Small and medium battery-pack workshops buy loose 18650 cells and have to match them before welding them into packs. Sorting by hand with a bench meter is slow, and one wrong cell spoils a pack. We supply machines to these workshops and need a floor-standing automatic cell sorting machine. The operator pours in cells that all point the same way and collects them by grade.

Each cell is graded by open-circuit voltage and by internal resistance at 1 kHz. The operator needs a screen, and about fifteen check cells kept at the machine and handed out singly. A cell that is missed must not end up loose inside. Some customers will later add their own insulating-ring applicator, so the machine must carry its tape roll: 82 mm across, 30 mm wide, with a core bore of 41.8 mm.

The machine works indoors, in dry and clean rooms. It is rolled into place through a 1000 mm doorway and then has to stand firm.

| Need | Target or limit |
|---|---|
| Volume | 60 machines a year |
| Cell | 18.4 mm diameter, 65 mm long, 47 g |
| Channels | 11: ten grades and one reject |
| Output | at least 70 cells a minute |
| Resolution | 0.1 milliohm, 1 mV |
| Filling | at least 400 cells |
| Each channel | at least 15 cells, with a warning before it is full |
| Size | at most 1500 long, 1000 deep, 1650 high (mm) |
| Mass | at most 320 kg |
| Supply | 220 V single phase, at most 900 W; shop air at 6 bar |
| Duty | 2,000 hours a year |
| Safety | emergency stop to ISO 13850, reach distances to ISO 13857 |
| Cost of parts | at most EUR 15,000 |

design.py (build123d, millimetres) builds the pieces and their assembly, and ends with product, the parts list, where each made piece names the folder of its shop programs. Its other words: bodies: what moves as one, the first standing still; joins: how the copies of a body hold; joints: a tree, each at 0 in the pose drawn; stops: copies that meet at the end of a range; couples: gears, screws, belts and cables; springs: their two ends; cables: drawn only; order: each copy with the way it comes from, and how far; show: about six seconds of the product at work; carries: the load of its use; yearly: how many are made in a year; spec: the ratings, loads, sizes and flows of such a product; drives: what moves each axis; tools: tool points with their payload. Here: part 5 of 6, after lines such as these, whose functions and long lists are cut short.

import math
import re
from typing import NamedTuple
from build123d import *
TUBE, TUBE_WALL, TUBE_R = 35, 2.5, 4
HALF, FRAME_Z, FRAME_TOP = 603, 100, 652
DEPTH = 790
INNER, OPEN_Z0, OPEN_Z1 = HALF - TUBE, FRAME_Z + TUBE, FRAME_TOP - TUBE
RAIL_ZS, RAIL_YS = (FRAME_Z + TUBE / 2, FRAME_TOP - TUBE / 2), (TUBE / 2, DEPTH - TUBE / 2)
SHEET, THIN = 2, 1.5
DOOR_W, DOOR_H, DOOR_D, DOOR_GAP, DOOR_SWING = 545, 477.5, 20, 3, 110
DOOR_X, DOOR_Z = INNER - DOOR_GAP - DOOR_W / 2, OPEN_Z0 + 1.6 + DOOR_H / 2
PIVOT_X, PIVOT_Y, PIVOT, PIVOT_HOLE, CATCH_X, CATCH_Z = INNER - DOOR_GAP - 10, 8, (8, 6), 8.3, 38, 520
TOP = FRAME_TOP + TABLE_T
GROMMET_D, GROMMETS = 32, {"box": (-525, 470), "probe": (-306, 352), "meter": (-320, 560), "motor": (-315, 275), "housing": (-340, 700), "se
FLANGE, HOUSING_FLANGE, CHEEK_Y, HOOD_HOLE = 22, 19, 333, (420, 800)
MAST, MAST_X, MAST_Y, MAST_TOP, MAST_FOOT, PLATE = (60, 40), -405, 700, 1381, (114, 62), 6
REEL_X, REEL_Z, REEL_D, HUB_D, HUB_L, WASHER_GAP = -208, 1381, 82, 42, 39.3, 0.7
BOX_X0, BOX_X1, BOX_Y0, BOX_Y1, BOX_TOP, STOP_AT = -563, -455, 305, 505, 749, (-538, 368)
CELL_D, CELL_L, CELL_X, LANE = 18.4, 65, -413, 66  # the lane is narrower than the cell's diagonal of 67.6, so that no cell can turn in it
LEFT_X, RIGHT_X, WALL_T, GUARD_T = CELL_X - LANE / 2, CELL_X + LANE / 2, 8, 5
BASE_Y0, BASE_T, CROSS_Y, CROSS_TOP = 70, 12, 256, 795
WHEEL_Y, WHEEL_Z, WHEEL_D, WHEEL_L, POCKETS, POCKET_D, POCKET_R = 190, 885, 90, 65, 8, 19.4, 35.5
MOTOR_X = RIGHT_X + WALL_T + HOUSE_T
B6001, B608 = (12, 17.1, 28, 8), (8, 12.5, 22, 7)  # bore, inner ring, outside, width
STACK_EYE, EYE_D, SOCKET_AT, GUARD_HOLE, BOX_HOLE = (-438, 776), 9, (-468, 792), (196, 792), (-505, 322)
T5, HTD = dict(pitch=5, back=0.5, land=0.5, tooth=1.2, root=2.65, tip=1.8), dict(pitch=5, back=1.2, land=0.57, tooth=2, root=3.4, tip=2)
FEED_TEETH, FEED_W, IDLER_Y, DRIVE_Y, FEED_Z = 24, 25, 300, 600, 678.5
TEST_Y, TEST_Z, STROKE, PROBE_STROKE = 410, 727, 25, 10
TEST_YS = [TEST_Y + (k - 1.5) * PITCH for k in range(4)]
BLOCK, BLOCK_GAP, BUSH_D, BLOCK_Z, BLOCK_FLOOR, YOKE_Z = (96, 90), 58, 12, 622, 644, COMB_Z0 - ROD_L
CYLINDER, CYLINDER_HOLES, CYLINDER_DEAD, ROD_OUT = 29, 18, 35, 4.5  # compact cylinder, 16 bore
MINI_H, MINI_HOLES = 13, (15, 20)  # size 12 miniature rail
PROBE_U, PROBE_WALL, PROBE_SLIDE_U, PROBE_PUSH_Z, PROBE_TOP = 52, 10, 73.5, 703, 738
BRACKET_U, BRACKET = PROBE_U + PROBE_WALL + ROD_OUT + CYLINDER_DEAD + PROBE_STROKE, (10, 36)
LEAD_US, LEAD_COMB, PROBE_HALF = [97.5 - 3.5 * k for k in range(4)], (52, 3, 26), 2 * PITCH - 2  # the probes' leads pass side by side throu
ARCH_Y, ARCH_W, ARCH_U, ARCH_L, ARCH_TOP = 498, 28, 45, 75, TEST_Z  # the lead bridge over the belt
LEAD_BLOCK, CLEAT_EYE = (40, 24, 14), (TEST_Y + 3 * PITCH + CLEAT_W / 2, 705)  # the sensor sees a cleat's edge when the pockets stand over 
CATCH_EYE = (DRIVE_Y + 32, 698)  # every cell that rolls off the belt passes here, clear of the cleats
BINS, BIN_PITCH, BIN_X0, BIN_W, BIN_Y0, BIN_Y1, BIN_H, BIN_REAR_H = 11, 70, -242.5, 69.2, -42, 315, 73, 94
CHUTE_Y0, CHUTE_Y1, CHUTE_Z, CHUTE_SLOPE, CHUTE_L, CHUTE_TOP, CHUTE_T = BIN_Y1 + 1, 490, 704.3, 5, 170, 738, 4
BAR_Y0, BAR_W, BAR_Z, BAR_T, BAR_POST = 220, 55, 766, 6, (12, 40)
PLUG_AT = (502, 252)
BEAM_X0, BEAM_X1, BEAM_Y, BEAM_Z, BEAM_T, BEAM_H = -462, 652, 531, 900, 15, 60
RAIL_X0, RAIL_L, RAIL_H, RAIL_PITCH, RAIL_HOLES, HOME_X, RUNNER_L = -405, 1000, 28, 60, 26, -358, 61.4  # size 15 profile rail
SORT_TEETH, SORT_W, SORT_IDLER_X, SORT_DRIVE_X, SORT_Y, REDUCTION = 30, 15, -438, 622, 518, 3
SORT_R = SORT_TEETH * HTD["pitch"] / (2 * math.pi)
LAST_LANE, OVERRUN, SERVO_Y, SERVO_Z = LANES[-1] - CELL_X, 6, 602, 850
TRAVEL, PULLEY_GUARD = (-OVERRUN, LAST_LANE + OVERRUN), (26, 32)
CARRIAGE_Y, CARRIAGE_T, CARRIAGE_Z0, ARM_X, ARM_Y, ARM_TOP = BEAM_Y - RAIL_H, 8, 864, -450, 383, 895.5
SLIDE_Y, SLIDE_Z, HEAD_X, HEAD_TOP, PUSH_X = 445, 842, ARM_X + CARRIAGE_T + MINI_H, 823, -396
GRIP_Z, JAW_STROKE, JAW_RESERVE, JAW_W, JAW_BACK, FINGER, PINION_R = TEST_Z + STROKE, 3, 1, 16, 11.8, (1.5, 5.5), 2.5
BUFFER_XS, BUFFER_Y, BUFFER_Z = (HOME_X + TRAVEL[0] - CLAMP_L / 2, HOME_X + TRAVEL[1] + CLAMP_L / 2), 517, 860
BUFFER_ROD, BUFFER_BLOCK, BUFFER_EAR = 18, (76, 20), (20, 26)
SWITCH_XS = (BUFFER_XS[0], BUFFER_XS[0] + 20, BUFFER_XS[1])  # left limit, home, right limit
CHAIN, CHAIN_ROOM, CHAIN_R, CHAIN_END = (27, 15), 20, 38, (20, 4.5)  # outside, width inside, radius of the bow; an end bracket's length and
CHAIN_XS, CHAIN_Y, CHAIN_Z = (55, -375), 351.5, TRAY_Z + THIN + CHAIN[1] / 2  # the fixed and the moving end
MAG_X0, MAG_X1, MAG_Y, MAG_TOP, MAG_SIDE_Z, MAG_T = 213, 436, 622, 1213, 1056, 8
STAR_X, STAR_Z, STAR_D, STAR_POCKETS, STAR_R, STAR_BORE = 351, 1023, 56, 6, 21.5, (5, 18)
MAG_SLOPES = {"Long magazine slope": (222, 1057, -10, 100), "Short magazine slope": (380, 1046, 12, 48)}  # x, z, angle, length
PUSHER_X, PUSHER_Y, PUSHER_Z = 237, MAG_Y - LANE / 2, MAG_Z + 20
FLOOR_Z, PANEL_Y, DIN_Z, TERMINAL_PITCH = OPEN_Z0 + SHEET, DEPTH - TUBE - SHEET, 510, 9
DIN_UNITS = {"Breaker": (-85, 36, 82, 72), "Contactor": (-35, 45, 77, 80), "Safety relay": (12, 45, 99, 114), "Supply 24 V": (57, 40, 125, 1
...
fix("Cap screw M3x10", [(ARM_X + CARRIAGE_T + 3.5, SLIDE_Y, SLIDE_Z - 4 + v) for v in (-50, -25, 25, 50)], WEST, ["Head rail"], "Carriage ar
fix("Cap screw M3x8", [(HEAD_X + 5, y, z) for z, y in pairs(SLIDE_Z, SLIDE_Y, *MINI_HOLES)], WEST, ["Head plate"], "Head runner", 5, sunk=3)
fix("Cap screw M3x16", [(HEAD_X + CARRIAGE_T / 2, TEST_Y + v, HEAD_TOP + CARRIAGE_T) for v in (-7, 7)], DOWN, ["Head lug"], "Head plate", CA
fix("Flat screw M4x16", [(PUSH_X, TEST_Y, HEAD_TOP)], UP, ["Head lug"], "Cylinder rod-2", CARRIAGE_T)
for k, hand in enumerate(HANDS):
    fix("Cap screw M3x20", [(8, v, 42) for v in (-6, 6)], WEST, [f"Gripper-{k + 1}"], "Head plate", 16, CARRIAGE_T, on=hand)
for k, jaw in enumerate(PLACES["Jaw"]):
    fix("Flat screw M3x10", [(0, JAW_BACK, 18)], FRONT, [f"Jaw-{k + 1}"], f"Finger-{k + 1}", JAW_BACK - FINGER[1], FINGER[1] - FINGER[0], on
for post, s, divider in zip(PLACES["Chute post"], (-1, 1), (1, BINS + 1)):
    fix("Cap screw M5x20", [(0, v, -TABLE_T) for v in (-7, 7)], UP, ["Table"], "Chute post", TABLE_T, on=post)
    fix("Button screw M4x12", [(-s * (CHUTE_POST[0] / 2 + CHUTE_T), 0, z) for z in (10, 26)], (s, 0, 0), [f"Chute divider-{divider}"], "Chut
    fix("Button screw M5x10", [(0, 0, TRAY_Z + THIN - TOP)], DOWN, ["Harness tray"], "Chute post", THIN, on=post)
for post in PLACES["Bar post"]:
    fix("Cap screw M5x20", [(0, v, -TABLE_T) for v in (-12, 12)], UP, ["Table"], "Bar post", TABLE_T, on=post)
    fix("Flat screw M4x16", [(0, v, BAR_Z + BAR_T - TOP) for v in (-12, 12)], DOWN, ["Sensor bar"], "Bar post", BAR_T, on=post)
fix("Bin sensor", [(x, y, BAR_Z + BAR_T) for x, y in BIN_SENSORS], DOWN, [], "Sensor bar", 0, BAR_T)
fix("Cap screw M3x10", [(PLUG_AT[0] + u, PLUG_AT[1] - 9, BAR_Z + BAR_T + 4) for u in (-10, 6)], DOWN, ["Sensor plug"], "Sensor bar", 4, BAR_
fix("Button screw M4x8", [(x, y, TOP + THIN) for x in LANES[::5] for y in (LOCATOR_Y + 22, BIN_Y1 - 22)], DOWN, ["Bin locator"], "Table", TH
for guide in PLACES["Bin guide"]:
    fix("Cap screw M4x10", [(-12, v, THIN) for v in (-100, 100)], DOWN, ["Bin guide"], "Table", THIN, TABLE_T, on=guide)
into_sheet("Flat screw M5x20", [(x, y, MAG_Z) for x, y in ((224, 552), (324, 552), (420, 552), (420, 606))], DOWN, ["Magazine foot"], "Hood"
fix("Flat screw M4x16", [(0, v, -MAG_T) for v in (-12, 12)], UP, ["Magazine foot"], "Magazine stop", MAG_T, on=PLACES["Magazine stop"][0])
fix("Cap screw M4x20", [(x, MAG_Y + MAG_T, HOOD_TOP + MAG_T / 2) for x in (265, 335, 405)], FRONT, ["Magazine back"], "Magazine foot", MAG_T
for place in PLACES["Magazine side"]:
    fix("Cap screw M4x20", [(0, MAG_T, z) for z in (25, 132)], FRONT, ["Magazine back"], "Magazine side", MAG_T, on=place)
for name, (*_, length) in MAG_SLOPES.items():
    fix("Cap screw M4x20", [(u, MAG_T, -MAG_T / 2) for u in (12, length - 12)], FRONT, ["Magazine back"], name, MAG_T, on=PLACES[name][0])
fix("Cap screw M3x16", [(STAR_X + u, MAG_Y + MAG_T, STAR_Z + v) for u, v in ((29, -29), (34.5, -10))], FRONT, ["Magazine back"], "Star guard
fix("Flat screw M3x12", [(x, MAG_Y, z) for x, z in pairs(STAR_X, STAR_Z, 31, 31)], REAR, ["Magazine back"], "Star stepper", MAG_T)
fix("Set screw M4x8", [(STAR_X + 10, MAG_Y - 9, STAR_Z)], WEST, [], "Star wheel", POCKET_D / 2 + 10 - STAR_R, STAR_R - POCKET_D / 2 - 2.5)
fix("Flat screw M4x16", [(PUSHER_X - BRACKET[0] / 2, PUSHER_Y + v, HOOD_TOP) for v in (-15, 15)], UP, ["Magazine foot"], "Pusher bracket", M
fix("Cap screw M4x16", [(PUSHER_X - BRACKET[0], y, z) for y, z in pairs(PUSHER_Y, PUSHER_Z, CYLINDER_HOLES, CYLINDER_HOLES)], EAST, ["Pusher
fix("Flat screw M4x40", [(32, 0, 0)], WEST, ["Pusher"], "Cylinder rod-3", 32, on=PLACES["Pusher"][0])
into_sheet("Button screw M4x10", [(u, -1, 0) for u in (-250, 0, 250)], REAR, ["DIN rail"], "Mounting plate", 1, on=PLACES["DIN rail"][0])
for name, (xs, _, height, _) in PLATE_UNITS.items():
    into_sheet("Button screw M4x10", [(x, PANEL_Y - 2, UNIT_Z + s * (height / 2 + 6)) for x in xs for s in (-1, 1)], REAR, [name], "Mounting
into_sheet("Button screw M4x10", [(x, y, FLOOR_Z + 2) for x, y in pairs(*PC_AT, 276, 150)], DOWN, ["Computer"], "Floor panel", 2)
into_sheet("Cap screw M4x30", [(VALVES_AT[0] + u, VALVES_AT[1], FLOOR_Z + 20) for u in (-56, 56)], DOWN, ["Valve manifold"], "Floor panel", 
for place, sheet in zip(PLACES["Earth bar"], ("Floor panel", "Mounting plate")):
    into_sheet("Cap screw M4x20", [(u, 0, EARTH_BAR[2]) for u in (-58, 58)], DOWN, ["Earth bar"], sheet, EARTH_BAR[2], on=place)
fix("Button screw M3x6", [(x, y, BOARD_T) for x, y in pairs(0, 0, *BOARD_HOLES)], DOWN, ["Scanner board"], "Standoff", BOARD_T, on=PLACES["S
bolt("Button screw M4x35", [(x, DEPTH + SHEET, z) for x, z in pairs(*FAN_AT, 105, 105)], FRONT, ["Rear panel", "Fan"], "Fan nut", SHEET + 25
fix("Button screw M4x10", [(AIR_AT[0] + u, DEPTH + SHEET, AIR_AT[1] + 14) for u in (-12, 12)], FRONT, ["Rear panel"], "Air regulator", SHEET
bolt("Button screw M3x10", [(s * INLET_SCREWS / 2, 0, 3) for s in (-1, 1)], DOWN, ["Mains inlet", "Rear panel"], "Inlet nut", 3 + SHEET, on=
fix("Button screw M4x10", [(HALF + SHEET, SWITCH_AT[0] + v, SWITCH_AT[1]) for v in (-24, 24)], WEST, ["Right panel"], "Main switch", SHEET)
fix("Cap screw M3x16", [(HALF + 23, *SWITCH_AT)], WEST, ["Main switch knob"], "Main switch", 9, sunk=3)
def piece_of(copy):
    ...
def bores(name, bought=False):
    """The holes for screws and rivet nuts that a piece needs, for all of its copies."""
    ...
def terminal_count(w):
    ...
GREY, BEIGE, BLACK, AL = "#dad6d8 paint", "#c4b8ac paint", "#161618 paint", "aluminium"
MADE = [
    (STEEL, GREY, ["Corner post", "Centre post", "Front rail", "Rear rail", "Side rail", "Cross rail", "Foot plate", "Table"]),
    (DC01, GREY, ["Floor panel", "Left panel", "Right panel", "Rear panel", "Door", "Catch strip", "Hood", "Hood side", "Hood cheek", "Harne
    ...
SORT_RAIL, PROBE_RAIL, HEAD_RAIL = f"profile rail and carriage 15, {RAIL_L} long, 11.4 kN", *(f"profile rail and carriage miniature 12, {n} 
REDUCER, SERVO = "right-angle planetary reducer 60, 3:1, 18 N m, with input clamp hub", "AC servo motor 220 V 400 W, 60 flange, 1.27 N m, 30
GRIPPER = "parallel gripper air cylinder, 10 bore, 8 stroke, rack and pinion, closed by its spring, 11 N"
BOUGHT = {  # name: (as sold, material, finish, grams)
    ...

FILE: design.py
    "Head rail": (HEAD_RAIL, "bearing steel", "ground steel", 73), "Head runner": (HEAD_RAIL, "bearing steel", "ground steel", 34),
    "Sort rail": (SORT_RAIL, "bearing steel", "ground steel", 1430), "Sort runner": (SORT_RAIL, "bearing steel", "ground steel", 180),
    "Probe": ("coaxial four-wire spring probe, threaded body M8 x 1, 3 travel, 6 N", "brass", "gold", 8), "Slot nut": ("T-slot nut for profile, slot 8, M6", "steel", "zinc steel", 10),
    "Sort belt": (f"timing belt HTD 5M, 15 wide, steel cords, open, {2 * (SORT_DRIVE_X - SORT_IDLER_X) + SORT_TEETH * HTD['pitch']} long", "TPU", "black rubber", 140),
    "Sort pulley": ("toothed pulley HTD 5M, 30 teeth, for a belt of 15, hub 30 x 13, bore 14 with keyway", "aluminium", AL, 95),
    "Buffer": ("hydraulic shock absorber M12 x 1 with cap and lock nut, stroke 10, 9 J", "steel", "blackened steel", 45),
    "Reducer": (REDUCER, "aluminium", AL, 1300), "Reducer output": (REDUCER, "steel", "steel", 170), "Reducer input": (REDUCER, "steel", "steel", 80),
    "Servo": (SERVO, "aluminium", BLACK, 1150), "Servo shaft": (SERVO, "steel", "steel", 150),
    "Carriage valves": ("manifold of five miniature solenoid valves, 24 V 1 W each", "aluminium", "#d0d0cc plastic", 150),
    "Gripper": (GRIPPER, "aluminium", AL, 50), "Finger": (GRIPPER, "stainless steel", "stainless steel", 4), "Gripper pinion": (GRIPPER, "steel", "steel", 0.5),
    **{name: ("inductive proximity switch M8 with lock nut, range 4 on all metals, 24 V", "brass", "nickel", 18) for name in ("Beam switch", "Hopper sensor", "Stack sensor")},
    "Cleat sensor": ("photoelectric sensor M8 with lock nut, narrow beam, range 50, 24 V", "brass", "nickel", 16),
    "Lead block": ("junction block 40 x 24 x 14, 16 poles and shield rail, 60 V 2 A", "PA6", "grey plastic", 20),
    "Bin sensor": ("photoelectric sensor M12 with lock nut, 24 V", "PBT", "black plastic", 14), "Sensor plug": ("junction plug, 20 poles, 24 V 2 A", "PA6", "white plastic", 12),
    "DIN rail": ("DIN rail 35 x 7.5, 600 long", "steel", "zinc steel", 200),
    "Breaker": ("circuit breaker with residual-current trip, two poles, 230 V C10, 30 mA", "PA6", "white plastic", 230), "Contactor": ("contactor 230 V 12 A, coil 24 V", "PA6", "grey plastic", 420),
    "Safety relay": ("safety relay 24 V, two channels, manual reset, instant and delayed outputs", "PA6", "yellow plastic", 190),
    "Motor fuse": ("fuse terminal with a 5 x 20 fuse, 250 V 1 A slow", "PA6", "grey plastic", 20), "Inlet boot": ("insulating rubber boot for a C14 inlet", "rubber", "black rubber", 9),
    "Supply 24 V": ("DIN rail power supply 220 V to 24 V 120 W", "aluminium", AL, 600), "Supply 48 V": ("DIN rail power supply 220 V to 48 V 240 W", "aluminium", AL, 1000),
    "Motor relay": ("reversing solid-state relay for a capacitor motor, 230 V 3 A, two interlocked inputs 24 V", "PA6", "black plastic", 130),
    "PLC": ("PLC 24 V 20 W, 40 inputs, 40 transistor outputs", "PC-ABS", "#404448 plastic", 900),
    "Terminal row": ("row of twelve terminals 2.5 mm2, four of them earth", "PA6", "grey plastic", 110), "Mains filter": ("mains filter 250 V 10 A", "steel", "zinc steel", 250),
    "Stepper drive": ("stepper drive 48 V 5 A, encoder input", "aluminium", BLACK, 280), "Servo drive": ("servo drive 220 V 400 W, 8.4 A peak", "PC-ABS", "#303236 plastic", 1000),
    "Computer": ("fanless industrial PC 220 V 60 W", "aluminium", "#38383c paint", 3200), "Meter": ("battery resistance meter 1 kHz, 0.01 milliohm, 0.1 mV, 220 V 15 W", "steel", "#c8c8c0 paint", 2400),
    "Valve manifold": ("manifold of four 5/2 solenoid valves and a dump valve, 24 V 2.5 W each", "aluminium", AL, 850),
    "Air regulator": ("air filter regulator with gauge and pressure switch 24 V, 1 MPa, inlet 8", "aluminium", "#c8c8c8 paint", 300), "Fan": ("fan 120 x 25, 24 V 4 W", "PBT", "black plastic", 160),
    "Mains inlet": ("appliance inlet IEC 60320 C14 with screw flange, 250 V 10 A", "PA6", "black plastic", 10),
    "Earth bar": ("earth bar 12 x 12 x 130, eleven screw terminals", "brass", "brass", 140), "Weld stud": ("earth weld stud M5 x 10, ISO 13918 PT", "steel", "copper", 2),
    "Earth lug": ("earth lug, crimped ring for M5, 2.5 mm2", "copper", "tin", 0.9), "Lock washer": ("toothed lock washer DIN 6797 M5", "spring steel", "zinc steel", 0.3),
    "Lead socket": ("panel feed-through connector M8, three poles, keyed", "brass", "nickel", 12),
}
STOCK = {"Door washer": "NYLON M8", "Reel washer": "DIN137 M10", "Cell": "CELL 18650", "Standoff": "STANDOFF M3x12",
         "Reel nut": "ISO4032 M8", "Probe nut": "ISO4035 M8x1", "Fan nut": "ISO10511 M4", "Inlet nut": "ISO10511 M3", "Earth nut": "ISO4032 M5",
         **{f"{name} bearing {part}": f"BEARING {size}" for name, size in (("Wheel", 6001), ("Small", 608)) for part in ("inner", "outer")}}


def thread(male, d, pitch, start, end):
    return {"male": male, "d": d, "pitch": pitch, "from": [round(v, 3) for v in start], "to": [round(v, 3) for v in end]}


def list_pieces():
    pieces = {name: {"folder": name.lower().replace(" ", "_"), "material": material, "finish": finish} for material, finish, names in MADE for name in names}
    for name, (sold, material, finish, grams) in BOUGHT.items():
        threads = [thread(False, b.fixing.d, b.fixing.pitch, b.at + b.way * b.profile[0][1], b.at + b.way * b.profile[-1][1]) for b in bores(name, bought=True) if b.tapped]
        if name in THREADED:
            threads.append(thread(True, *THREADED[name][:2], (0, 0, 0), (0, 0, -THREADED[name][2])))
        if name == "Weld stud":
            threads.append(thread(True, 5, COARSE[5], (0, 0, STUD_FLANGE), (0, 0, STUD_L)))
        if name in ("Stop collar", "Reset button", "Contact block"):
            threads.append(thread(name != "Contact block", 22, 1, (0, 0, 0), (0, 0, -10)))
        pieces[name] = {"bought": sold, "material": material, "finish": finish, "grams": grams, **({"threads": threads} if threads else {})}
    pieces |= {name: {"bought": sold} for name, sold in STOCK.items()}
    pieces |= {name: {"bought": f"{STANDARDS[name.rpartition(' ')[0]]} {name.split()[-1]}"} for name in PLACES if name.rpartition(" ")[0] in STANDARDS}
    for name in pieces:
        if name.startswith("Button screw"):
            pieces[name]["finish"] = "zinc steel"
    for name in ("Feed belt", "Sort belt"):
        pieces[name]["flexible"] = True
    pieces["Tape roll"]["prop"] = True
    pieces["Cell"] |= {"prop": True, "finish": "#48b848 plastic"}
    return pieces


def all_of(*names):
    """Copies: every one of a piece, or those named."""
    return [copy for name in names for copy in ([f"{name}-{k + 1}" for k in range(len(PLACES[name]))] if name in PLACES else [name])]


def body(*names):
    """The copies, with the screws that go into them."""
    members = all_of(*names)
    return members + [f.copy for f in FIXINGS if f.into in members]


BODIES = {
    "frame": ["Table-1"],
    **{f"castor {part} {k}": body(f"Castor {part}-{k}") for k in range(1, 5) for part in ("fork", "wheel")},
    **{f"{side} door": body(*[f"{part}-{k}" for part in ("Door", "Handle", "Weld stud", "Lock washer", "Earth lug", "Earth nut")]) for k, side in ((1, "left"), (2, "right"))},
    "reel": body("Reel hub", "Tape roll"),
    "wave wheel": body("Wave wheel", "Wheel shaft", "Slip clutch", "Wheel key", "Gear motor output", "Wheel bearing inner", "End washer-1", "End washer-4"),
    "feed drive": body("Feed shaft", "Feed pulley", "Coupling", "Feed stepper shaft", "Small bearing inner-1", "Small bearing inner-2"),
    "feed idler": body("Feed idler", "Small bearing outer-3", "Small bearing outer-4"),
    "cradle": body("Cylinder rod-1", "Lift yoke", "Lift rod", "Lift comb"),
    **{name: body(f"Probe cylinder rod-{k}", f"Probe runner-{k}", f"Probe block-{k}", f"Lead comb-{k}", *[f"{part}-{4 * k - i}" for part in ("Probe", "Probe nut") for i in range(4)])
       for k, name in ((1, "right probes"), (2, "left probes"))},
    "carriage": body("Sort runner", "Carriage plate", "Clamp block", "Clamp comb", "Carriage arm", "Carriage top", "Carriage valves", "Harness arm", "Energy chain head", "Head rail", "Cylinder-2", "Head spring"),
    "head": body("Head runner", "Head plate", "Head lug", "Cylinder rod-2", "Gripper", "Cell"),
    **{f"{side} jaw {k + 1}": body(f"Finger-{2 * k + i}", f"Jaw-{2 * k + i}") for k in range(4) for i, side in ((1, "rear"), (2, "front"))},
    **{f"pinion {k}": body(f"Gripper pinion-{k}") for k in range(1, 5)},
    "sort pulley": body("Sort pulley", "Reducer output", "End washer-2"), "sort idler": body("Sort idler", "Small bearing outer-5", "Small bearing outer-6"),
    "servo rotor": body("Servo shaft", "Reducer input"), "star wheel": body("Star wheel", "Star stepper shaft"), "pusher": body("Cylinder rod-3", "Pusher"),
}


def joint(name, kind, on, moves, at, axis, travel=None, **more):
    return {"name": name, "type": kind, "on": on, "moves": moves, "at": at, "axis": axis, **({"range": travel} if travel else {}), **more}

JOINTS = [
    joint("wheel", "hinge", "frame", "wave wheel", (MOTOR_X - B6001[3], WHEEL_Y, WHEEL_Z), EAST),
    joint("feed", "hinge", "frame", "feed drive", (CELL_X, DRIVE_Y, FEED_Z), WEST),
    joint("feed idler", "hinge", "frame", "feed idler", (CELL_X, IDLER_Y, FEED_Z), WEST),
    joint("lift", "slide", "frame", "cradle", (CELL_X, TEST_Y, BLOCK_Z), UP, (0, STROKE)),
    joint("right probe", "slide", "frame", "right probes", (CELL_X + PROBE_SLIDE_U, TEST_Y, TOP + MINI_H), WEST, (0, PROBE_STROKE)),
    joint("left probe", "slide", "frame", "left probes", (CELL_X - PROBE_SLIDE_U, TEST_Y, TOP + MINI_H), EAST, (0, PROBE_STROKE)),
    joint("sort", "slide", "frame", "carriage", (HOME_X, CARRIAGE_Y, BEAM_Z), EAST, TRAVEL),
    joint("sort pulley", "hinge", "frame", "sort pulley", (SORT_DRIVE_X, SORT_Y, BEAM_Z), FRONT),
    joint("sort idler", "hinge", "frame", "sort idler", (SORT_IDLER_X, SORT_Y, BEAM_Z), FRONT),
    joint("servo rotor", "hinge", "frame", "servo rotor", (SORT_DRIVE_X, SERVO_Y, SERVO_Z), UP),
    joint("head", "slide", "carriage", "head", (HEAD_X, SLIDE_Y, SLIDE_Z), DOWN, (0, STROKE)),
    # The jaws' range starts on the cell; empty, each closes JAW_RESERVE further
    *[joint(f"{name} {k + 1}", "slide", "head", f"{side} jaw {k + 1}", (CELL_X, y, GRIP_Z + 27), way, (0, JAW_STROKE))
      for k, y in enumerate(TEST_YS) for name, side, way in (("grip", "rear", REAR), ("counter grip", "front", FRONT))],
    *[joint(f"pinion {k + 1}", "hinge", "head", f"pinion {k + 1}", (CELL_X, y, GRIP_Z + 32), UP) for k, y in enumerate(TEST_YS)],
    joint("star", "hinge", "frame", "star wheel", (STAR_X, MAG_Y + MAG_T, STAR_Z), REAR),
    joint("push", "slide", "frame", "pusher", (PUSHER_X + 50, PUSHER_Y, PUSHER_Z), EAST, (0, STROKE)),
    joint("reel", "hinge", "frame", "reel", (REEL_X, MAST_Y, REEL_Z), REAR, holds_by=["Reel washer-1", "Reel hub-1"]),
    *[joint(f"swivel {k + 1}", "hinge", "frame", f"castor fork {k + 1}", place.position, UP) for k, place in enumerate(CASTORS)],
    *[joint(f"castor {k + 1}", "hinge", f"castor fork {k + 1}", f"castor wheel {k + 1}", place.position, place.y_axis.direction) for k, place in enumerate(PLACES["Castor wheel"])],
    # A magnet keeps each door shut; open, it stays where the hand leaves it
    joint("left door", "hinge", "frame", "left door", (-PIVOT_X, PIVOT_Y, DOOR_Z), DOWN, (0, DOOR_SWING), holds_by="hand"),
    joint("right door", "hinge", "frame", "right door", (PIVOT_X, PIVOT_Y, DOOR_Z), UP, (0, DOOR_SWING), holds_by="hand"),
]
COUPLES = [
    {"follows": "feed idler", "drive": "feed", "between": ["Feed idler-1", "Feed pulley-1"], "belt": "Feed belt-1"},
    # The servo turns the pulley and the belt pulls the carriage; the belt is open, its two ends under the comb, and is drawn closed and still
    {"follows": "sort pulley", "drive": "sort", "ratio": math.degrees(1 / SORT_R), "between": ["Sort pulley-1", "Clamp comb-1"], "belt": "Sort belt-1"},
    {"follows": "sort idler", "drive": "sort pulley", "between": ["Sort idler-1", "Sort pulley-1"], "belt": "Sort belt-1"},
    {"follows": "servo rotor", "drive": "sort pulley", "ratio": REDUCTION, "between": ["Reducer input-1", "Reducer output-1"], "unit": True},
    *[{"follows": f"pinion {k}", "drive": f"grip {k}", "ratio": math.degrees(1 / PINION_R), "between": [f"Gripper pinion-{k}", f"Finger-{2 * k - 1}"], "unit": True} for k in range(1, 5)],
    *[{"follows": f"counter grip {k}", "drive": f"pinion {k}", "ratio": math.radians(PINION_R), "between": [f"Finger-{2 * k}", f"Gripper pinion-{k}"], "unit": True} for k in range(1, 5)],
]


def drive(name, fixed, moving, rated, peak, speed):
    return {"joint": name, "by": [fixed, moving], "rated": rated, "peak": peak, "speed": speed}


DRIVES = [  # cylinders at 5 bar, lift and head on their pulling stroke; the carriage's 150 N are 1.27 N m x 3 x 0.94 on a pitch radius of 23.9, its peak is what the belt bears
    drive("wheel", "Gear motor-1", "Gear motor output-1", 2.5, 2.5, 90),  # of the motor's 4 N m the slip clutch passes 2.5: 55 N at the wheel's rim
    drive("feed", "Feed stepper-1", "Feed stepper shaft-1", 0.6, 1.2, 900),
    drive("lift", "Cylinder-1", "Cylinder rod-1", 75, 75, 250),
    drive("right probe", "Probe cylinder-1", "Probe cylinder rod-1", 100, 100, 100), drive("left probe", "Probe cylinder-2", "Probe cylinder rod-2", 100, 100, 100),
    drive("sort", "Servo-1", "Servo shaft-1", 150, 270, 2000), drive("head", "Cylinder-2", "Cylinder rod-2", 75, 75, 250),
    *[drive(f"grip {k}", f"Gripper-{k}", f"Finger-{2 * k - 1}", 11, 11, 60) for k in range(1, 5)],
    drive("star", "Star stepper-1", "Star stepper shaft-1", 0.27, 0.55, 180), drive("push", "Cylinder-3", "Cylinder rod-3", 100, 100, 250),
]


def joined(how, first, *others):
    return [[first, other, how] for other in all_of(*others)]


JOINS = [
    *[[f"{rail}-{level + 1}", f"Corner post-{post}", "weld"] for rail, posts in (("Front rail", (1, 2)), ("Rear rail", (3, 4))) for level in (0, 1) for post in posts],
    *[[f"Side rail-{k + 1}", f"Corner post-{k % 2 + post}", "weld"] for k in range(4) for post in (1, 3)],
    *[[f"Cross rail-{k + 1}", f"{rail}-{k // 2 + 1}", "weld"] for k in range(4) for rail in ("Front rail", "Rear rail")],
    *joined("weld", "Centre post-1", "Front rail"), *joined("weld", "Centre post-2", "Rear rail"), *joined("weld", "Centre post-3", "Rear rail"),
    *[[f"Foot plate-{k + 1}", rail, "weld"] for k in range(4) for rail in (f"Side rail-{k % 2 + 1}", ("Front rail-1", "Rear rail-1")[k // 2])],
    *joined("weld", "Hood-1", "Hood side", "Hood cheek", "Pillar wall"), *joined("weld", "Housing-1", "Housing left side", "Housing right side", "Housing lip", "Housing lid"),
    ["Housing lip-1", "Housing lid-1", "weld"],
    *joined("weld", "Mast-1", "Mast foot", "Mast cap"), *[[sheet, stud, "weld"] for stud, sheet in zip(all_of("Weld stud"), EARTH_STUDS)],
    *[[nut.copy, *nut.through, "crimp"] for nut in RIVETED], *joined("press", "Floor panel-1", "Standoff"),
    *[[f"Handle-{k}", f"Door-{k}", "snap"] for k in (1, 2)], *joined("snap", "DIN rail-1", *DIN_UNITS), *joined("snap", "Table-1", "Grommet"), *joined("snap", "Stop box-1", "Lead grommet"),
    *joined("snap", "Hood-1", "Wide grommet-1"), *joined("snap", "Pillar wall-1", "Narrow grommet-1", "Narrow grommet-2"), *joined("snap", "Housing-1", "Wide grommet-2", "Narrow grommet-3"),
    ["Edge clip-1", "Hood-1", "clamp"], ["Mast duct-1", "Mast-1", "glue"], ["Mains inlet-1", "Inlet boot-1", "press"],
    # The bearings' seats are transition fits, and each ring goes in with retaining compound
    *joined("press", "Bearing housing-1", "Wheel bearing outer"), *joined("press", "Wheel shaft-1", "Wheel bearing inner"),
    ["Left belt frame-1", "Small bearing outer-1", "press"], ["Right belt frame-1", "Small bearing outer-2", "press"],
    *[[shaft, f"Small bearing inner-{k + i}", "press"] for k, shaft in ((1, "Feed shaft-1"), (3, "Feed idler axle-1"), (5, "Sort idler axle-1")) for i in (0, 1)],
    *[[idler, f"Small bearing outer-{k + i}", "press"] for k, idler in ((3, "Feed idler-1"), (5, "Sort idler-1")) for i in (0, 1)],
    *joined("clamp", "Coupling-1", "Feed shaft", "Feed stepper shaft"), ["Reducer input-1", "Servo shaft-1", "clamp"],
    *joined("press", "Lift block-1", "Lift bush"), ["Reel hub-1", "Tape roll-1", "press"],
    *[[f"Bin side-{2 * k + i}", f"{plate}-{k + 1}", "weld"] for k in range(BINS) for i in (1, 2) for plate in ("Bin front", "Bin floor", "Bin back")],
    *[[f"Bin side-{2 * k + 1}", "Table-1", "rests"] for k in range(BINS)], *joined("weld", "Chute floor-1", "Chute divider"), ["Catch tray-1", "Table-1", "rests"],
    *[[name, "Hood-1", "rests"] for name in all_of("Monitor", "Keyboard", "Mouse pad")], ["Mouse-1", "Mouse pad-1", "rests"], ["Meter-1", "Floor panel-1", "rests"],
]


def put(names, way=UP, travel=60, **more):
    """One step: these copies come from that way."""
    return [{"put": all_of(*([names] if isinstance(names, str) else names)), **({} if "path" in more or "in_place" in more else {"from": way, "travel": travel}), **more}]


def each(names, way=UP, travel=60):
    return [step for copy in all_of(*([names] if isinstance(names, str) else names)) for step in put(copy, way, travel)]


def group(name, steps, way=UP, travel=60, **more):
    """What is built aside, and then put as one."""
    return [{"group": name, "steps": steps}, *put(f"@{name}", way, travel, **more)]


def with_screws(steps, done, groups):
    """The steps, each followed by the screws whose pieces are then all in place."""
    there, out = set(), []
    for step in steps:
        if "group" in step:
            inner, groups[step["group"]] = with_screws(step["steps"], done, groups)
            out.append({"group": step["group"], "steps": inner})
            continue
        out.append(step)
        for copy in step["put"]:
            there |= groups[copy[1:]] if copy[0] == "@" else {copy}
        while due := [f for f in FIXINGS if f.copy not in done and f.copy not in there and {*f.through, f.into} <= there]:
            row = [f for f in due if (f.way - due[0].way).length < 1e-6 and f.length == due[0].length]
            out.append({"put": [f.copy for f in row], "from": [round(-v, 4) + 0 for v in row[0].way], "travel": row[0].length + (TUBE + 8 if row[0].at.Z == FRAME_TOP else 8 + BUFFER_ROD * (piece_of(row[0].copy) == "Buffer"))})
            done |= {f.copy for f in row}
            there |= {f.copy for f in row}
    return out, there


def rivet_nuts(*sheets):
    """The steps that set the rivet nuts of these pieces, once they are coated."""
    rows = {}
    for nut in RIVETED:
        if piece_of(nut.through[0]) in sheets:
            rows.setdefault(tuple(round(-v) for v in nut.way), []).append(nut.copy)
    return [step for way, nuts in rows.items() for step in put(nuts, way, 15)]


def earth_stud(sheet):
    """The steps that weld a sheet's stud on and, once it is coated, fit the lug."""
    k = [*EARTH_STUDS].index(sheet) + 1
    lugs = [f"Earth lug-{k}", *[f"Earth lug-{k + 1}"] * (sheet == "Floor panel-1")]
    return each([f"Weld stud-{k}", f"Lock washer-{k}", *lugs, f"Earth nut-{k}"], tuple(round(v) for v in EARTH_STUDS[sheet].z_axis.direction), 20)


def bearing(size, k, way, travel=30):
    return put([f"{size} bearing inner-{k}", f"{size} bearing outer-{k}"], way, travel)


STEPS = [
    # Cabinet
    *put("Front rail-1"), *put(["Corner post-1", "Corner post-2"]), *put(["Side rail-1", "Side rail-2", "Cross rail-1", "Cross rail-2"], REAR), *put("Rear rail-1", REAR),
    *put(["Corner post-3", "Corner post-4"], REAR), *put("Centre post"), *put(["Front rail-2", "Rear rail-2"]), *put(["Side rail-3", "Side rail-4", "Cross rail-3", "Cross rail-4"]),
    *put("Foot plate", DOWN), *earth_stud("Centre post-2"), *rivet_nuts("Front rail", "Rear rail", "Side rail", "Cross rail", "Centre post"),
    *put(["Foot stud", "Foot pad"], DOWN), *put(["Castor plate", "Castor fork", "Castor wheel"], DOWN),
    *group("floor", [*put("Floor panel"), *earth_stud("Floor panel-1"), *put("Standoff", DOWN, 20)], EAST, 1250), *rivet_nuts("Floor panel"),
    *group("mounting plate", [*put("Mounting plate"), *rivet_nuts("Mounting plate"), *put("DIN rail", FRONT), *put([*DIN_UNITS], FRONT, 40), *put([*PLATE_UNITS, "Earth bar-2"], FRONT)],
           path=[(0, -60, 0), (900, 0, 0)]),
    *put(["Computer", "Meter", "Valve manifold", "Earth bar-1"], UP, 100), *put("Scanner board"), *group("catch", [*put("Catch strip"), *rivet_nuts("Catch strip")], REAR, 60),
    *group("table", [*put("Table"), *earth_stud("Table-1")]), *put("Grommet", UP, 30),
    # Lift, probes and feed belt
    *group("lift", [*put("Lift block"), *put("Lift bush", UP, 40), *put(["Cylinder-1", "Cylinder rod-1"], DOWN)], DOWN, 100),
    *[step for k, way in ((1, EAST), (2, WEST)) for step in (
        *put([f"Probe rail-{k}", f"Probe runner-{k}"]),
        *group(f"probe block {k}", [*put(f"Probe block-{k}"), *put([f"Probe-{4 * k - i}" for i in range(4)], (-way[0], 0, 0), 40),
                                    *put([f"Probe nut-{4 * k - i}" for i in range(4)], way, 20), *put(f"Lead comb-{k}", REAR, 20)]),
        *group(f"probe drive {k}", [*put(f"Probe bracket-{k}"), *put([f"Probe cylinder-{k}", f"Probe cylinder rod-{k}"], (-way[0], 0, 0))], way))],
    *group("feed belt", [
        *put("Left belt frame"), *bearing("Small", 1, EAST), *put("Belt bar", EAST), *put("Belt bed"),
        *group("feed shaft", [*put("Feed shaft"), *put("Feed pulley", EAST)], EAST, 80),
        *group("feed idler", [*put("Feed idler axle"), *put("Feed idler", EAST), *bearing("Small", 3, WEST), *bearing("Small", 4, EAST)], EAST),
        *put("Feed belt", in_place="wound"),
        *group("right belt frame", [*put("Right belt frame"), *bearing("Small", 2, WEST)], EAST),
        *put("Coupling", WEST, 40), *put("Motor spacer", WEST), *put(["Feed stepper", "Feed stepper shaft"], WEST), *put("Cell guide")], UP, 100),
    *[step for k in (1, 2) for step in group(f"comb {k}", [*put([f"Lift rod-{2 * k - 1}", f"Lift rod-{2 * k}"]), *put(f"Lift comb-{k}")], UP, 200)],
    *put("Lift yoke", DOWN), *group("lead bridge", [*put("Lead bridge"), *put("Lead block")]), *put("Tray post"),
    *put("Box cleat"), *group("stop box", [*put("Stop box"), *rivet_nuts("Stop box"), *put(["Stop collar", "Stop button"]), *put("Contact block-1", DOWN), *put("Lead grommet", UP, 20)], UP, 120),
    *group("housing panel", [*put("Housing panel"), *rivet_nuts("Housing panel")]),
    # Sorting axis
    *put("Upright"), *put("Slot nut", UP, 80),
    *group("beam", [*put("Beam"), *put("Sort rail", FRONT), *put("Sort runner", WEST, 100), *put("Buffer block", DOWN, 30),
                    *put(["Reducer", "Reducer output", "Reducer input"], REAR), *put(["Servo", "Servo shaft"], DOWN), *put("Sort pulley", FRONT), *put("End washer-2", FRONT),
                    *put("Sort idler axle", FRONT), *put("End washer-3", REAR),
                    *group("sort idler", [*put("Sort idler"), *bearing("Small", 6, REAR), *bearing("Small", 5, REAR)], FRONT), *put("Axle washer", FRONT)], FRONT),
    *put("Sort belt", in_place="wound"), *put("Pulley guard", EAST, 70),
    *group("carriage", [
        *put("Carriage plate"), *put("Clamp block", REAR), *put("Clamp comb"), *put("Carriage arm", FRONT), *put(["Head rail", "Head runner"], EAST),
        *group("head plate", [*put("Head plate"), *put("Head lug")], EAST),
        *put("Carriage top"), *put(["Cylinder-2", "Cylinder rod-2"], EAST), *put("Carriage valves"), *put("Harness arm"), *put("Head spring", FRONT),
        *[step for k in range(1, 5) for step in group(f"gripper {k}", [*put([f"Gripper-{k}", f"Gripper pinion-{k}", f"Finger-{2 * k - 1}", f"Finger-{2 * k}"]),
                                                                       *put(f"Jaw-{2 * k - 1}", REAR), *put(f"Jaw-{2 * k}", FRONT)], EAST)]], FRONT),
    *put("Cell", EAST, 60),
    # Chute, energy chain, bulkhead and sensor bar
    *put(["Bin guide", "Bin locator"]),
    *group("chute", [*put("Chute floor"), *put("Chute divider", (0, math.cos(math.radians(CHUTE_SLOPE)), math.sin(math.radians(CHUTE_SLOPE))), 200), *put("Chute post")], UP, 100),
    *group("harness tray", [*put("Harness tray"), *rivet_nuts("Harness tray")], FRONT, 80), *put([*CHAIN_ENDS], UP, 110), *put("Bulkhead", FRONT, 40),
    *put("Bar post"), *group("sensor bar", [*put("Sensor bar"), *put("Sensor plug")]),
    # Hood, rear housing, covers, mast and hopper
    *group("hood", [*put("Hood"), *put("Pillar wall", DOWN, 60), *put("Hood side", EAST), *put("Hood cheek", WEST), *earth_stud("Hood side-1"), *rivet_nuts("Hood", "Hood side", "Hood cheek"),
                    *put("Wide grommet-1", REAR, 20), *put(["Narrow grommet-1", "Narrow grommet-2"], WEST, 20), *put("Edge clip", DOWN, 20)], UP, 300), *put("Hood hatch", REAR, 30),
    *group("housing", [*put("Housing"), *put("Housing left side", WEST), *put("Housing right side", EAST), *put("Housing lip"), *put("Housing lid"), *earth_stud("Housing right side-1"),
                       *rivet_nuts("Housing", "Housing right side"), *put(["Wide grommet-2", "Narrow grommet-3"], UP, 20)], UP, 330),
    *put("Catch tray", REAR, 200), *put("Left axis cover", UP, 200), *put("Right axis cover", UP, 280),
    *group("mast", [*put("Mast foot"), *put("Mast"), *put("Mast cap"), *rivet_nuts("Mast")]), *put("Mast duct", WEST, 20), *put("Mast lamp", EAST), *put("Reel arm", REAR),
    *put("Reel washer", FRONT), *group("reel", [*put("Reel hub"), *put("Tape roll", FRONT)], FRONT), *put("Reel axle", FRONT), *put("Reel nut", REAR, 20),
    *put("Hopper base"),
    *group("hopper", [
        *put("Hopper wall"), *group("wheel bearings", [*put("Bearing housing"), *bearing("Wheel", 1, EAST), *bearing("Wheel", 2, EAST)], EAST),
        *group("wave wheel", [*put("Wheel shaft"), *put("Wheel key-2", REAR, 20), *put("Slip clutch", WEST, 50), *put("End washer-4", WEST, 20), *put("Wave wheel", EAST, 170)], WEST, 140),
        *each([name for name in SPACERS if name != "Hopper base"], WEST, 80),
        *put("Wheel key-1", REAR, 20), *put(["Gear motor", "Gear motor output"], EAST, 90), *put("End washer-1", EAST), *put("Hopper guard", WEST), *put("Sensor block", WEST, 110), *put("Hopper front", FRONT)], UP, 720),
    # What stands on the hood
    *put("Hood lamp"), *put("Lead clamp"),
    *group("magazine foot", [*put("Magazine foot"), *put(["Pusher bracket", "Magazine stop"])]),
    *group("magazine", [*put("Magazine back"), *put(["Star stepper", "Star stepper shaft"], REAR), *put("Star wheel", FRONT), *each(["Star guard", "Magazine side", *MAG_SLOPES], FRONT, 80)], REAR, 100),
    *group("pusher", [*put(["Cylinder-3", "Cylinder rod-3"]), *put("Pusher", EAST)], FRONT, 80),
    *put(["Monitor", "Keyboard", "Mouse pad"]), *put("Mouse"),
    # Doors, panels and bins
    *put(["Door washer-1", "Door washer-2"], FRONT, 30),
    *[step for k in (1, 2) for step in group(f"door {k}", [*put(f"Door-{k}"), *earth_stud(f"Door-{k}"), *put(f"Handle-{k}", FRONT, 30)], FRONT)],
    *put(["Door washer-3", "Door washer-4"], FRONT, 30),
    *put(["Door pivot-1", "Door pivot-2"], path=[(0, 0, 40), (0, 60, 0)]), *put(["Door pivot-3", "Door pivot-4"], path=[(0, 0, -40), (0, 60, 0)]),

    *group("rear panel", [*put("Rear panel"), *earth_stud("Rear panel-1"), *put(["Fan", "Air regulator"], FRONT), *put("Mains inlet", REAR),
                          *put(["Button screw M4x35", "Button screw M3x10"], REAR, 45), *put(["Fan nut", "Inlet nut"], FRONT, 15), *put("Inlet boot", FRONT, 40)], REAR, 100),
    *group("left panel", [*put("Left panel"), *earth_stud("Left panel-1")], WEST),
    *group("right panel", [*put("Right panel"), *earth_stud("Right panel-1"), *put("Main switch", WEST), *put("Main switch knob", EAST), *put("Reset button", EAST), *put("Contact block-2", WEST)], EAST, 80),
    *[step for k in range(BINS) for step in group(f"bin {k + 1}", [
        *put(f"Bin side-{2 * k + 1}"), *each([f"{plate}-{k + 1}" for plate in ("Bin front", "Bin floor", "Bin back")], EAST), *put(f"Bin side-{2 * k + 2}", EAST)],
        path=[(0, 0, THIN + 0.2), (0, -380, 0)])],
]
ORDER, _ = with_screws(STEPS, set(all_of("Foot stud", "Reel axle", "Button screw M4x35", "Button screw M3x10")), {})


def cable(d, finish, **runs):
    """A cable along straight runs with bends of three diameters' radius. Each run is tied to the body that it is named for; between runs it hangs free."""
    through = []
    for name, points in runs.items():
        path = [Vector(p) for p, before in zip(points, [None, *points]) if p != before]
        ways = [(b - a).normalized() for a, b in zip(path, path[1:])]
        stops = [(path[0], ways[0])]
        for corner, a, b in zip(path[1:], ways, ways[1:]):
            if (back := 3.1 * d * math.tan(math.radians(a.get_angle(b)) / 2)) > 0.1:
                stops += [(corner - a * back, a), (corner + b * back, b)]
        stops.append((path[-1], ways[-1]))
        through += [[name.replace("_", " "), [round(v, 2) for v in at], [round(v, 4) + 0 for v in way]] for at, way in stops]
    return {"d": d, "finish": finish, "through": through}


def terminal(name, k, s):
    """The k-th terminal from the left in the upper (1) or lower (-1) row of a unit on the DIN rail."""
    x, w, h, d = DIN_UNITS[name]
    return x + TERMINAL_PITCH * (k - (terminal_count(w) - 1) / 2), PANEL_Y + 18 - d, DIN_Z + s * (h / 2 - 7)


def plug(name, k, z):
    """A place on the plugs of the k-th drive of that name, z above its middle."""
    xs, w, _, d = PLATE_UNITS[name]
    return xs[k] - w / 2 + 9, PANEL_Y - d - 12, UNIT_Z + z


def onto(end, y, z):
    """From a run along x at y, z to a terminal that faces the front."""
    return [(end[0], y, z), (end[0], y, end[2]), end]


def link(d, finish, a, b, y, z):
    """A cable between two terminals on the mounting plate."""
    return cable(d, finish, frame=onto(a, y, z)[::-1] + onto(b, y, z))


def down(grommet, u, v, top, y, z):
    """From height top through a grommet, at u, v from its middle, to a run along x at y, z."""
    gx, gy = GROMMETS[grommet][0] + u, GROMMETS[grommet][1] + v
    return [(gx, gy, top), (gx, gy, z), (gx, y or gy, z)]


def to_panel(grommet, u, v, top, y, z, end):
    return down(grommet, u, v, top, y, z) + onto(end, y or GROMMETS[grommet][1] + v, z)


def to_floor(grommet, u, v, top, z, end):
    """Through a grommet, across at height z, and down onto a unit on the floor."""
    return down(grommet, u, v, top, None, z) + [(*end[:2], z), end]


def to_computer(u, y, z):
    """From a run along x at y, z to a socket in the computer's back."""
    return [(PC_AT[0] + u, y, z), (PC_AT[0] + u, y, FLOOR_Z + 30), (PC_AT[0] + u, PC_AT[1] + 103, FLOOR_Z + 30)]


def valve(k, port):
    """Port a (-1) or b (1) of a valve on the manifold."""
    return VALVES_AT[0] + 19 * (k - 2), VALVES_AT[1] + 12 * port, FLOOR_Z + 48


def on_board(x, y):
    return BOARD_AT[0] + x, BOARD_AT[1] + y, OPEN_Z0 + STANDOFF[1] + BOARD_T


def earth(k, z, y=None):
    """From the k-th terminal of the floor's earth bar up to height z, and across to y."""
    return [(EARTH_XS[k], EARTH_BAR_AT[1], FLOOR_Z + EARTH_BAR[2]), (EARTH_XS[k], EARTH_BAR_AT[1], z), (EARTH_XS[k], y or EARTH_BAR_AT[1], z)]


def plate_earth(k):
    """The k-th terminal of the mounting plate's earth bar."""
    return PLATE_EARTH_X + TERMINAL_PITCH * (k - EARTH_WAYS // 2), PANEL_Y - EARTH_BAR[2], UNIT_Z


def to_lug(name):
    """Down toward the sheet and into an earth lug's barrel."""
    return [tuple((LUGS[name] * Pos(LUG_L + x, 0, LUG_D / 2 + z)).position) for x, z in ((24, 14), (12, 0), (0, 0))]


def bin_sensor_lead(k, x, y):
    top, row = BAR_Z + BAR_T + 35 - 3 * (k % 3), (y + 12 + 2.5 * (k % 3), BAR_Z + BAR_T + 5 + 2.5 * (k // 3))
    if k == BINS - 1:
        return cable(2.5, WIRE, frame=[(x, y, BAR_Z + BAR_T + 21), (x, y, top), (PLUG_AT[0] - 8, y + 9, top), (PLUG_AT[0] - 8, y + 9, BAR_Z + BAR_T + 15)])
    return cable(2.5, WIRE, frame=[(x, y, BAR_Z + BAR_T + 21), (x, y, top + 4), (x + 24, y, top), (x + 30, *row), (PLUG_AT[0] - 24, *row), (PLUG_AT[0] - 16, row[0] - 3, row[1])])


def chain_run(k, v):
    """The stretch of the energy chain's lower (0) or upper (1) run that is always straight, v from its middle."""
    return [(CHAIN_XS[k] + u, CHAIN_Y + v, CHAIN_Z + 2 * CHAIN_R * k) for u in ((0, 32), (10, 0))[k]]


def probe_lead(s, slide, k):
    """From a probe through its slide's comb, and in a free bow to the lead block; the bow is longest as drawn, with the slide drawn back."""
    x, y, z = CELL_X + s * LEAD_US[k], ARCH_Y + 1.5 - 3.5 * k, ARCH_TOP + LEAD_BLOCK[2] / 2
    return cable(3, SIGNAL, **{slide: [(CELL_X + s * TAIL_U, TEST_YS[k], TEST_Z), (x, TEST_YS[k], TEST_Z), (x, TEST_Y + PROBE_HALF + LEAD_COMB[1] + 2, TEST_Z)]},
                 frame=[(CELL_X + s * (LEAD_BLOCK[0] / 2 + 8), y, z), (CELL_X + s * LEAD_BLOCK[0] / 2, y, z)])


def twisted_pair(s, k):
    """The source (1) or sense (-1) pair of a test place, from the lead block to the scanner board."""
    x, z, v = CELL_X + 6 * k - 9, ARCH_TOP + LEAD_BLOCK[2] / 2 - 3 * s, 7.5 - 5 * k
    return cable(3, SIGNAL, frame=[(x, ARCH_Y + LEAD_BLOCK[1] / 2, z), (x, GROMMETS["meter"][1] + v, z),
                                   *to_floor("meter", -2.5 * s, v, z, 274 + 2 * s - 8 * k, on_board(s * PROBE_PLUG_X, CHANNEL_YS[k]))])


WIRE, SIGNAL, EARTH, HOSE = "black rubber", "grey plastic", "#88b818 plastic", "#2c78d0 plastic"
PLC_IN, PLC_OUT = ([terminal("PLC", k, s) for k in range(20)] for s in (1, -1))
TAIL_U, PORT_V, METER_Y = PROBE_U + 24, CYLINDER / 2 + 16, METER_AT[1] + METER_L / 2
PORT_US = [BRACKET_U - u for u in (6, CYLINDER_DEAD + PROBE_STROKE - 6)]
PORT_ZS, VALVE_Z = (6, CYLINDER_DEAD + STROKE - 6), ARM_TOP + CARRIAGE_T + 16

# Supply rails
#   220 V, 4.1 A: inlet under its boot, main switch, breaker C10 with 30 mA trip, filter, terminal row; from there the 24 V supply, computer, monitor and meter, which stay on at a stop
#   220 V behind the contactor (12 A): servo drive (8.4 A peak), 48 V supply, and through a fuse of 1 A the reversing relay (3 A) of the gear motor (0.3 A)
#   48 V, 5 A: the stepper drives of feed belt (2.8 A) and star wheel (2 A)
#   24 V, 5 A: PLC, safety relay, contactor coil, valves (0.7 A), sensors, lamps, fan, scanner board
#   earth: inlet, stud on the floor, floor's earth bar; from there a wire of its own to frame, table, hood, housing, each door and panel, and the mounting plate's earth bar,
#     which has one to filter, both supplies, servo drive, gear motor and the terminal row (computer, monitor, meter)
# Drivers and inputs
#   servo and its encoder: servo drive, two cables through the servo grommet; feed stepper and its encoder: first stepper drive, two cables under the table
#   star stepper and its encoder: second stepper drive, through the hood's back; gear motor: reversing relay, by neutral, forward and backward cores through the motor grommet
#   lift, probe and pusher cylinders: valve manifold; head cylinder and grippers: carriage valves, fed by a hose, a valve cable and a reed cable in the energy chain
#   reed, beam and pressure switches, cleat, tray, hopper, stack and bin sensors, the safety relay's state: PLC inputs; valves, drives, the reversing relay's two inputs, lamps and scanner relays: PLC outputs
#   probes: lead block; from there shielded twisted pairs, all through one grommet, to the scanner board, which fuses each cell; two twisted pairs and the guard from there to the meter
#   meter and PLC: serial leads to the computer; fan: 24 V supply
#   stop and reset buttons: safety relay; it tells the servo drive at once to brake (0.05 s), and 0.3 s later drops the contactor and the dump valve; the spring then holds the head up
#   after a stop the carriage homes on its switch, the belt on the cleat sensor and the star wheel on its encoder's index
CABLES = [
    # Mains and earth
    cable(7, WIRE, frame=[(INLET_AT[0] - 7, DEPTH - 24, INLET_AT[1] + 2), (INLET_AT[0] - 7, 470, 222), (500, 470, 222), (500, 235, 222), (500, 235, 540), (HALF - 52, 235, 540)]),
    cable(7, WIRE, frame=[(HALF - 52, 205, 560), (490, 205, 560), (490, 480, 595), *onto(terminal("Breaker", 1, 1), 480, 595)]),
    link(5, WIRE, terminal("Breaker", 0, -1), (-48, PANEL_Y - 40, UNIT_Z + 30), 660, 400), link(6, WIRE, (-60, PANEL_Y - 40, UNIT_Z - 30), terminal("Terminal row", 0, -1), 575, 400),
    link(5, WIRE, terminal("Terminal row", 1, -1), terminal("Contactor", 0, -1), 625, 432), link(5, WIRE, terminal("Terminal row", 2, -1), terminal("Supply 24 V", 0, -1), 618, 418),
    link(5, WIRE, terminal("Contactor", 1, -1), terminal("Supply 48 V", 0, -1), 611, 418), link(6, WIRE, terminal("Contactor", 2, -1), plug("Servo drive", 0, -25), 568, 412),
    link(4, WIRE, terminal("Contactor", 3, -1), terminal("Motor fuse", 0, -1), 604, 432), link(4, WIRE, terminal("Motor fuse", 0, 1), terminal("Motor relay", 1, 1), 645, 582),
    cable(6, WIRE, frame=[*onto(terminal("Terminal row", 3, -1), 540, 400)[::-1], *to_computer(-100, 540, 400)]),
    cable(6, WIRE, frame=[*onto(terminal("Terminal row", 4, -1), 530, 410)[::-1], (METER_AT[0] + 70, 530, 410), (METER_AT[0] + 70, 530, 185), (METER_AT[0] + 70, METER_Y + 3, 185)]),
    cable(3, EARTH, frame=[(INLET_AT[0], DEPTH - 24, INLET_AT[1] - 2), (INLET_AT[0], 740, 218), (-163, 725, 200), *to_lug("inlet")]),
    cable(3, EARTH, frame=[*earth(0, 230), (-560, EARTH_BAR_AT[1], 230), *to_lug("Left panel-1")]),
    cable(3, EARTH, frame=[*earth(2, 300, 692), (-346, 692, 300), (-346, 692, 690), (-346, 672, 710), *to_lug("Housing right side-1")]),
    *[cable(3, EARTH, frame=earth(k, z, y) + to_lug(sheet))
      for k, z, y, sheet in ((3, 300, None, "Table-1"), (4, 180, 725, "Floor panel-1"), (5, 240, 750, "Rear panel-1"), (6, 165, RAIL_YS[1], "Centre post-2"))],
    cable(3, EARTH, frame=[*earth(7, 200, 575), (548, 575, 200), (548, 378, 200), (548, 378, 688), *to_lug("Hood side-1")]),
    cable(3, EARTH, frame=[*earth(9, 180, 589), (569, 589, 180), (569, 120, 180), *to_lug("Right panel-1")]),
    cable(3, EARTH, frame=[*earth(10, 170, 596), *onto(plate_earth(1), 596, 170)]),
    *[link(3, EARTH, plate_earth(k), end, y, z) for k, end, y, z in (
        (0, (-72, PANEL_Y - 40, UNIT_Z + 10), 685, 262), (2, terminal("Supply 24 V", 1, -1), 596, 372), (4, terminal("Supply 48 V", 1, -1), 596, 364),
        (8, terminal("Terminal row", 5, -1), 592, 372), (10, plug("Servo drive", 0, -38), 575, 225))],
    cable(3, EARTH, frame=[(MOTOR_X + 42, WHEEL_Y + 48, WHEEL_Z - 152), *to_panel("motor", 6, -3, WHEEL_Z - 152, 470, 400, plate_earth(6))]),
    *[cable(3, EARTH, frame=[*earth(k, z, y), (x, y, z), (x, 110, z), (x, 90, z + 30)], **{door: to_lug(sheet)})
      for k, z, y, x, door, sheet in ((1, 240, 645, -560, "left_door", "Door-1"), (8, 190, 582, 560, "right_door", "Door-2"))],
    # 48 V and 24 V
    *[link(5, WIRE, terminal("Supply 48 V", 2 + k, -1), plug("Stepper drive", k, -42), 632 - 7 * k, 405) for k in (0, 1)],
    link(4, SIGNAL, terminal("Supply 24 V", 3, 1), PLC_IN[0], 628, 598), link(4, SIGNAL, terminal("Supply 24 V", 1, 1), terminal("Safety relay", 2, 1), 620, 598),
    *[cable(1.5, finish, frame=[(FAN_AT[0] + 58, DEPTH - 25, z), (FAN_AT[0] + 58, y, z), (FAN_AT[0] + 58, y, 592), *onto(terminal("Supply 24 V", k, 1), y, 592)])
      for finish, k, y, z in (("red plastic", 0, 614, FAN_AT[1] - 30), (WIRE, 2, 612, FAN_AT[1] - 32))],
    # Stop circuit
    cable(5, WIRE, frame=[(STOP_AT[0] - 10, STOP_AT[1], BOX_TOP - THIN - 42), (STOP_AT[0] - 10, STOP_AT[1], 684), (STOP_AT[0] - 10, 440, 684),
                          *to_panel("box", -9, 0, 684, 520, 600, terminal("Safety relay", 0, 1))]),
    cable(4, SIGNAL, frame=[(HALF - 42, *RESET_AT), (470, *RESET_AT), (470, 490, 602), *onto(terminal("Safety relay", 4, 1), 490, 602)]),
    link(3, SIGNAL, terminal("Safety relay", 1, 1), terminal("Contactor", 2, 1), 636, 590), link(3, SIGNAL, terminal("Safety relay", 3, 1), PLC_IN[1], 645, 590),
    link(3, SIGNAL, terminal("Safety relay", 4, -1), plug("Servo drive", 0, 42), 587, 440),
    cable(3, SIGNAL, frame=[valve(0, 3), (*valve(0, 3)[:2], 440), *onto(terminal("Safety relay", 0, -1), valve(0, 3)[1], 440)]),
    # Controls
    *[link(4, SIGNAL, PLC_OUT[1 + 8 * k], plug("Stepper drive", k, 40), 640, 420) for k in (0, 1)], link(5, SIGNAL, PLC_OUT[12], plug("Servo drive", 0, 55), 582, 425),
    link(3, SIGNAL, PLC_OUT[2], terminal("Motor relay", 1, -1), 650, 445), link(3, SIGNAL, PLC_OUT[3], terminal("Motor relay", 0, -1), 650, 438),  # the wheel forward and backward
    cable(6, SIGNAL, frame=[valve(2, 3), (*valve(2, 3)[:2], 395), (valve(2, 3)[0], 555, 395), *onto(PLC_OUT[4], 555, 395)]),
    cable(5, SIGNAL, frame=[on_board(*CONTROL_PLUG), (*on_board(*CONTROL_PLUG)[:2], 385), (on_board(*CONTROL_PLUG)[0], 547, 385), *onto(PLC_OUT[5], 547, 385)]),
    cable(5, SIGNAL, frame=[*onto((DIN_UNITS["PLC"][0], PANEL_Y - DIN_UNITS["PLC"][3] - 3, DIN_Z), 510, 380)[::-1], *to_computer(100, 510, 380)]),
    cable(5, SIGNAL, frame=[(METER_AT[0] + 20, METER_Y + 3, 185), (METER_AT[0] + 20, 440, 185), (METER_AT[0] + 20, 440, 240), *to_computer(60, 440, 240)]),
    # Motors
    cable(7, WIRE, frame=[(SORT_DRIVE_X - 42, SERVO_Y, SERVO_Z - 40), *to_panel("servo", -6, -5, SERVO_Z - 40, 550, 585, plug("Servo drive", 0, -52))]),
    cable(6, WIRE, frame=[(SORT_DRIVE_X - 42, SERVO_Y, SERVO_Z - 104), *to_panel("servo", 2, -4, SERVO_Z - 104, 560, 575, plug("Servo drive", 0, 28))]),
    *[cable(6, WIRE, frame=[(STEPPER_X - u, *polar((DRIVE_Y, FEED_Z), 33.2, -45)), (STEPPER_X - u, *polar((DRIVE_Y, FEED_Z), 44, -45)), (STEPPER_X - u, DRIVE_Y + 31, z), (STEPPER_X - u, y, z),
                            *onto(plug("Stepper drive", 0, at), y, z)]) for u, y, z, at in ((50, 493, 570, -20), (66, 500, 580, 20))],
    *[cable(d, WIRE, frame=[(STAR_X, y, STAR_Z - 26), (STAR_X, y, HOOD_HOLE[1] + 7), (HOOD_HOLE[0] + u, y, HOOD_HOLE[1] + 7), (HOOD_HOLE[0] + u, 606 + v, HOOD_HOLE[1] + 7),
                            (HOOD_HOLE[0] + 40, 606 + v, 716), *to_panel("servo", gu, v, 716, 540 - 6 * k, 565, plug("Stepper drive", 1, at))])
      for k, (d, y, u, gu, v, at) in enumerate(((5, MAG_Y + 48, 3, -4, 6, -20), (4, MAG_Y + 64, -3, 0, 1.5, 20)))],
    cable(7, WIRE, frame=[(MOTOR_X + 34, WHEEL_Y + 48, WHEEL_Z - 142), *to_panel("motor", -4, -7, WHEEL_Z - 142, 463, 600, terminal("Motor relay", 0, 1))]),
    # Sensors
    cable(3, "white plastic", frame=[(STACK_EYE[0], CROSS_Y - 52, STACK_EYE[1]), (STACK_EYE[0], 180, STACK_EYE[1]), (-436, 172, 706), (-414, 160, 706), (-420, 160, GUARD_HOLE[1]),
                                     (-436, *GUARD_HOLE), (SOCKET_AT[0], *GUARD_HOLE), (SOCKET_AT[0], CROSS_Y - 32, SOCKET_AT[1])]),
    cable(4, WIRE, frame=[(SOCKET_AT[0], CROSS_Y, SOCKET_AT[1]), (SOCKET_AT[0], 280, SOCKET_AT[1]), (*BOX_HOLE, 775), (*BOX_HOLE, 676), (-555, 345, 676), (-555, 455, 676),
                          *to_panel("box", -5, 7, 676, 527, 607, PLC_IN[2])]),
    cable(3, WIRE, frame=[(RIGHT_X + WALL_T + 32, 250, 962), (-322, 250, 962), (-322, 279, 940), *to_panel("motor", -7, 4, 900, 456, 607, PLC_IN[3])]),
    *[cable(3, WIRE, frame=[(x, BEAM_Y + BEAM_T + 32, BUFFER_Z), (x, 660, BUFFER_Z), *to_panel("housing", -9, v, BUFFER_Z, 600 - 4 * k, 611 - 4 * k, PLC_IN[4 + k])])
      for k, (x, v) in enumerate(zip(SWITCH_XS, (3, -3)))],
    cable(3, WIRE, frame=[(SWITCH_XS[2], BEAM_Y + BEAM_T + 32, BUFFER_Z), (SWITCH_XS[2], 590, BUFFER_Z), *to_panel("servo", 7, 7, BUFFER_Z, None, 600, PLC_IN[19])]),
    cable(3, WIRE, frame=[(CELL_X + ARCH_U + WALL_T + 32, *CLEAT_EYE), (GROMMETS["meter"][0] + 9, *CLEAT_EYE), *to_panel("meter", 9, 0, CLEAT_EYE[1], None, 615, PLC_IN[9])]),
    cable(3, WIRE, frame=[(CELL_X + ARCH_U + WALL_T + 32, *CATCH_EYE), (GROMMETS["meter"][0] + 9, *CATCH_EYE), *to_panel("meter", 9, 4, CATCH_EYE[1], 585, 611, PLC_IN[11])]),
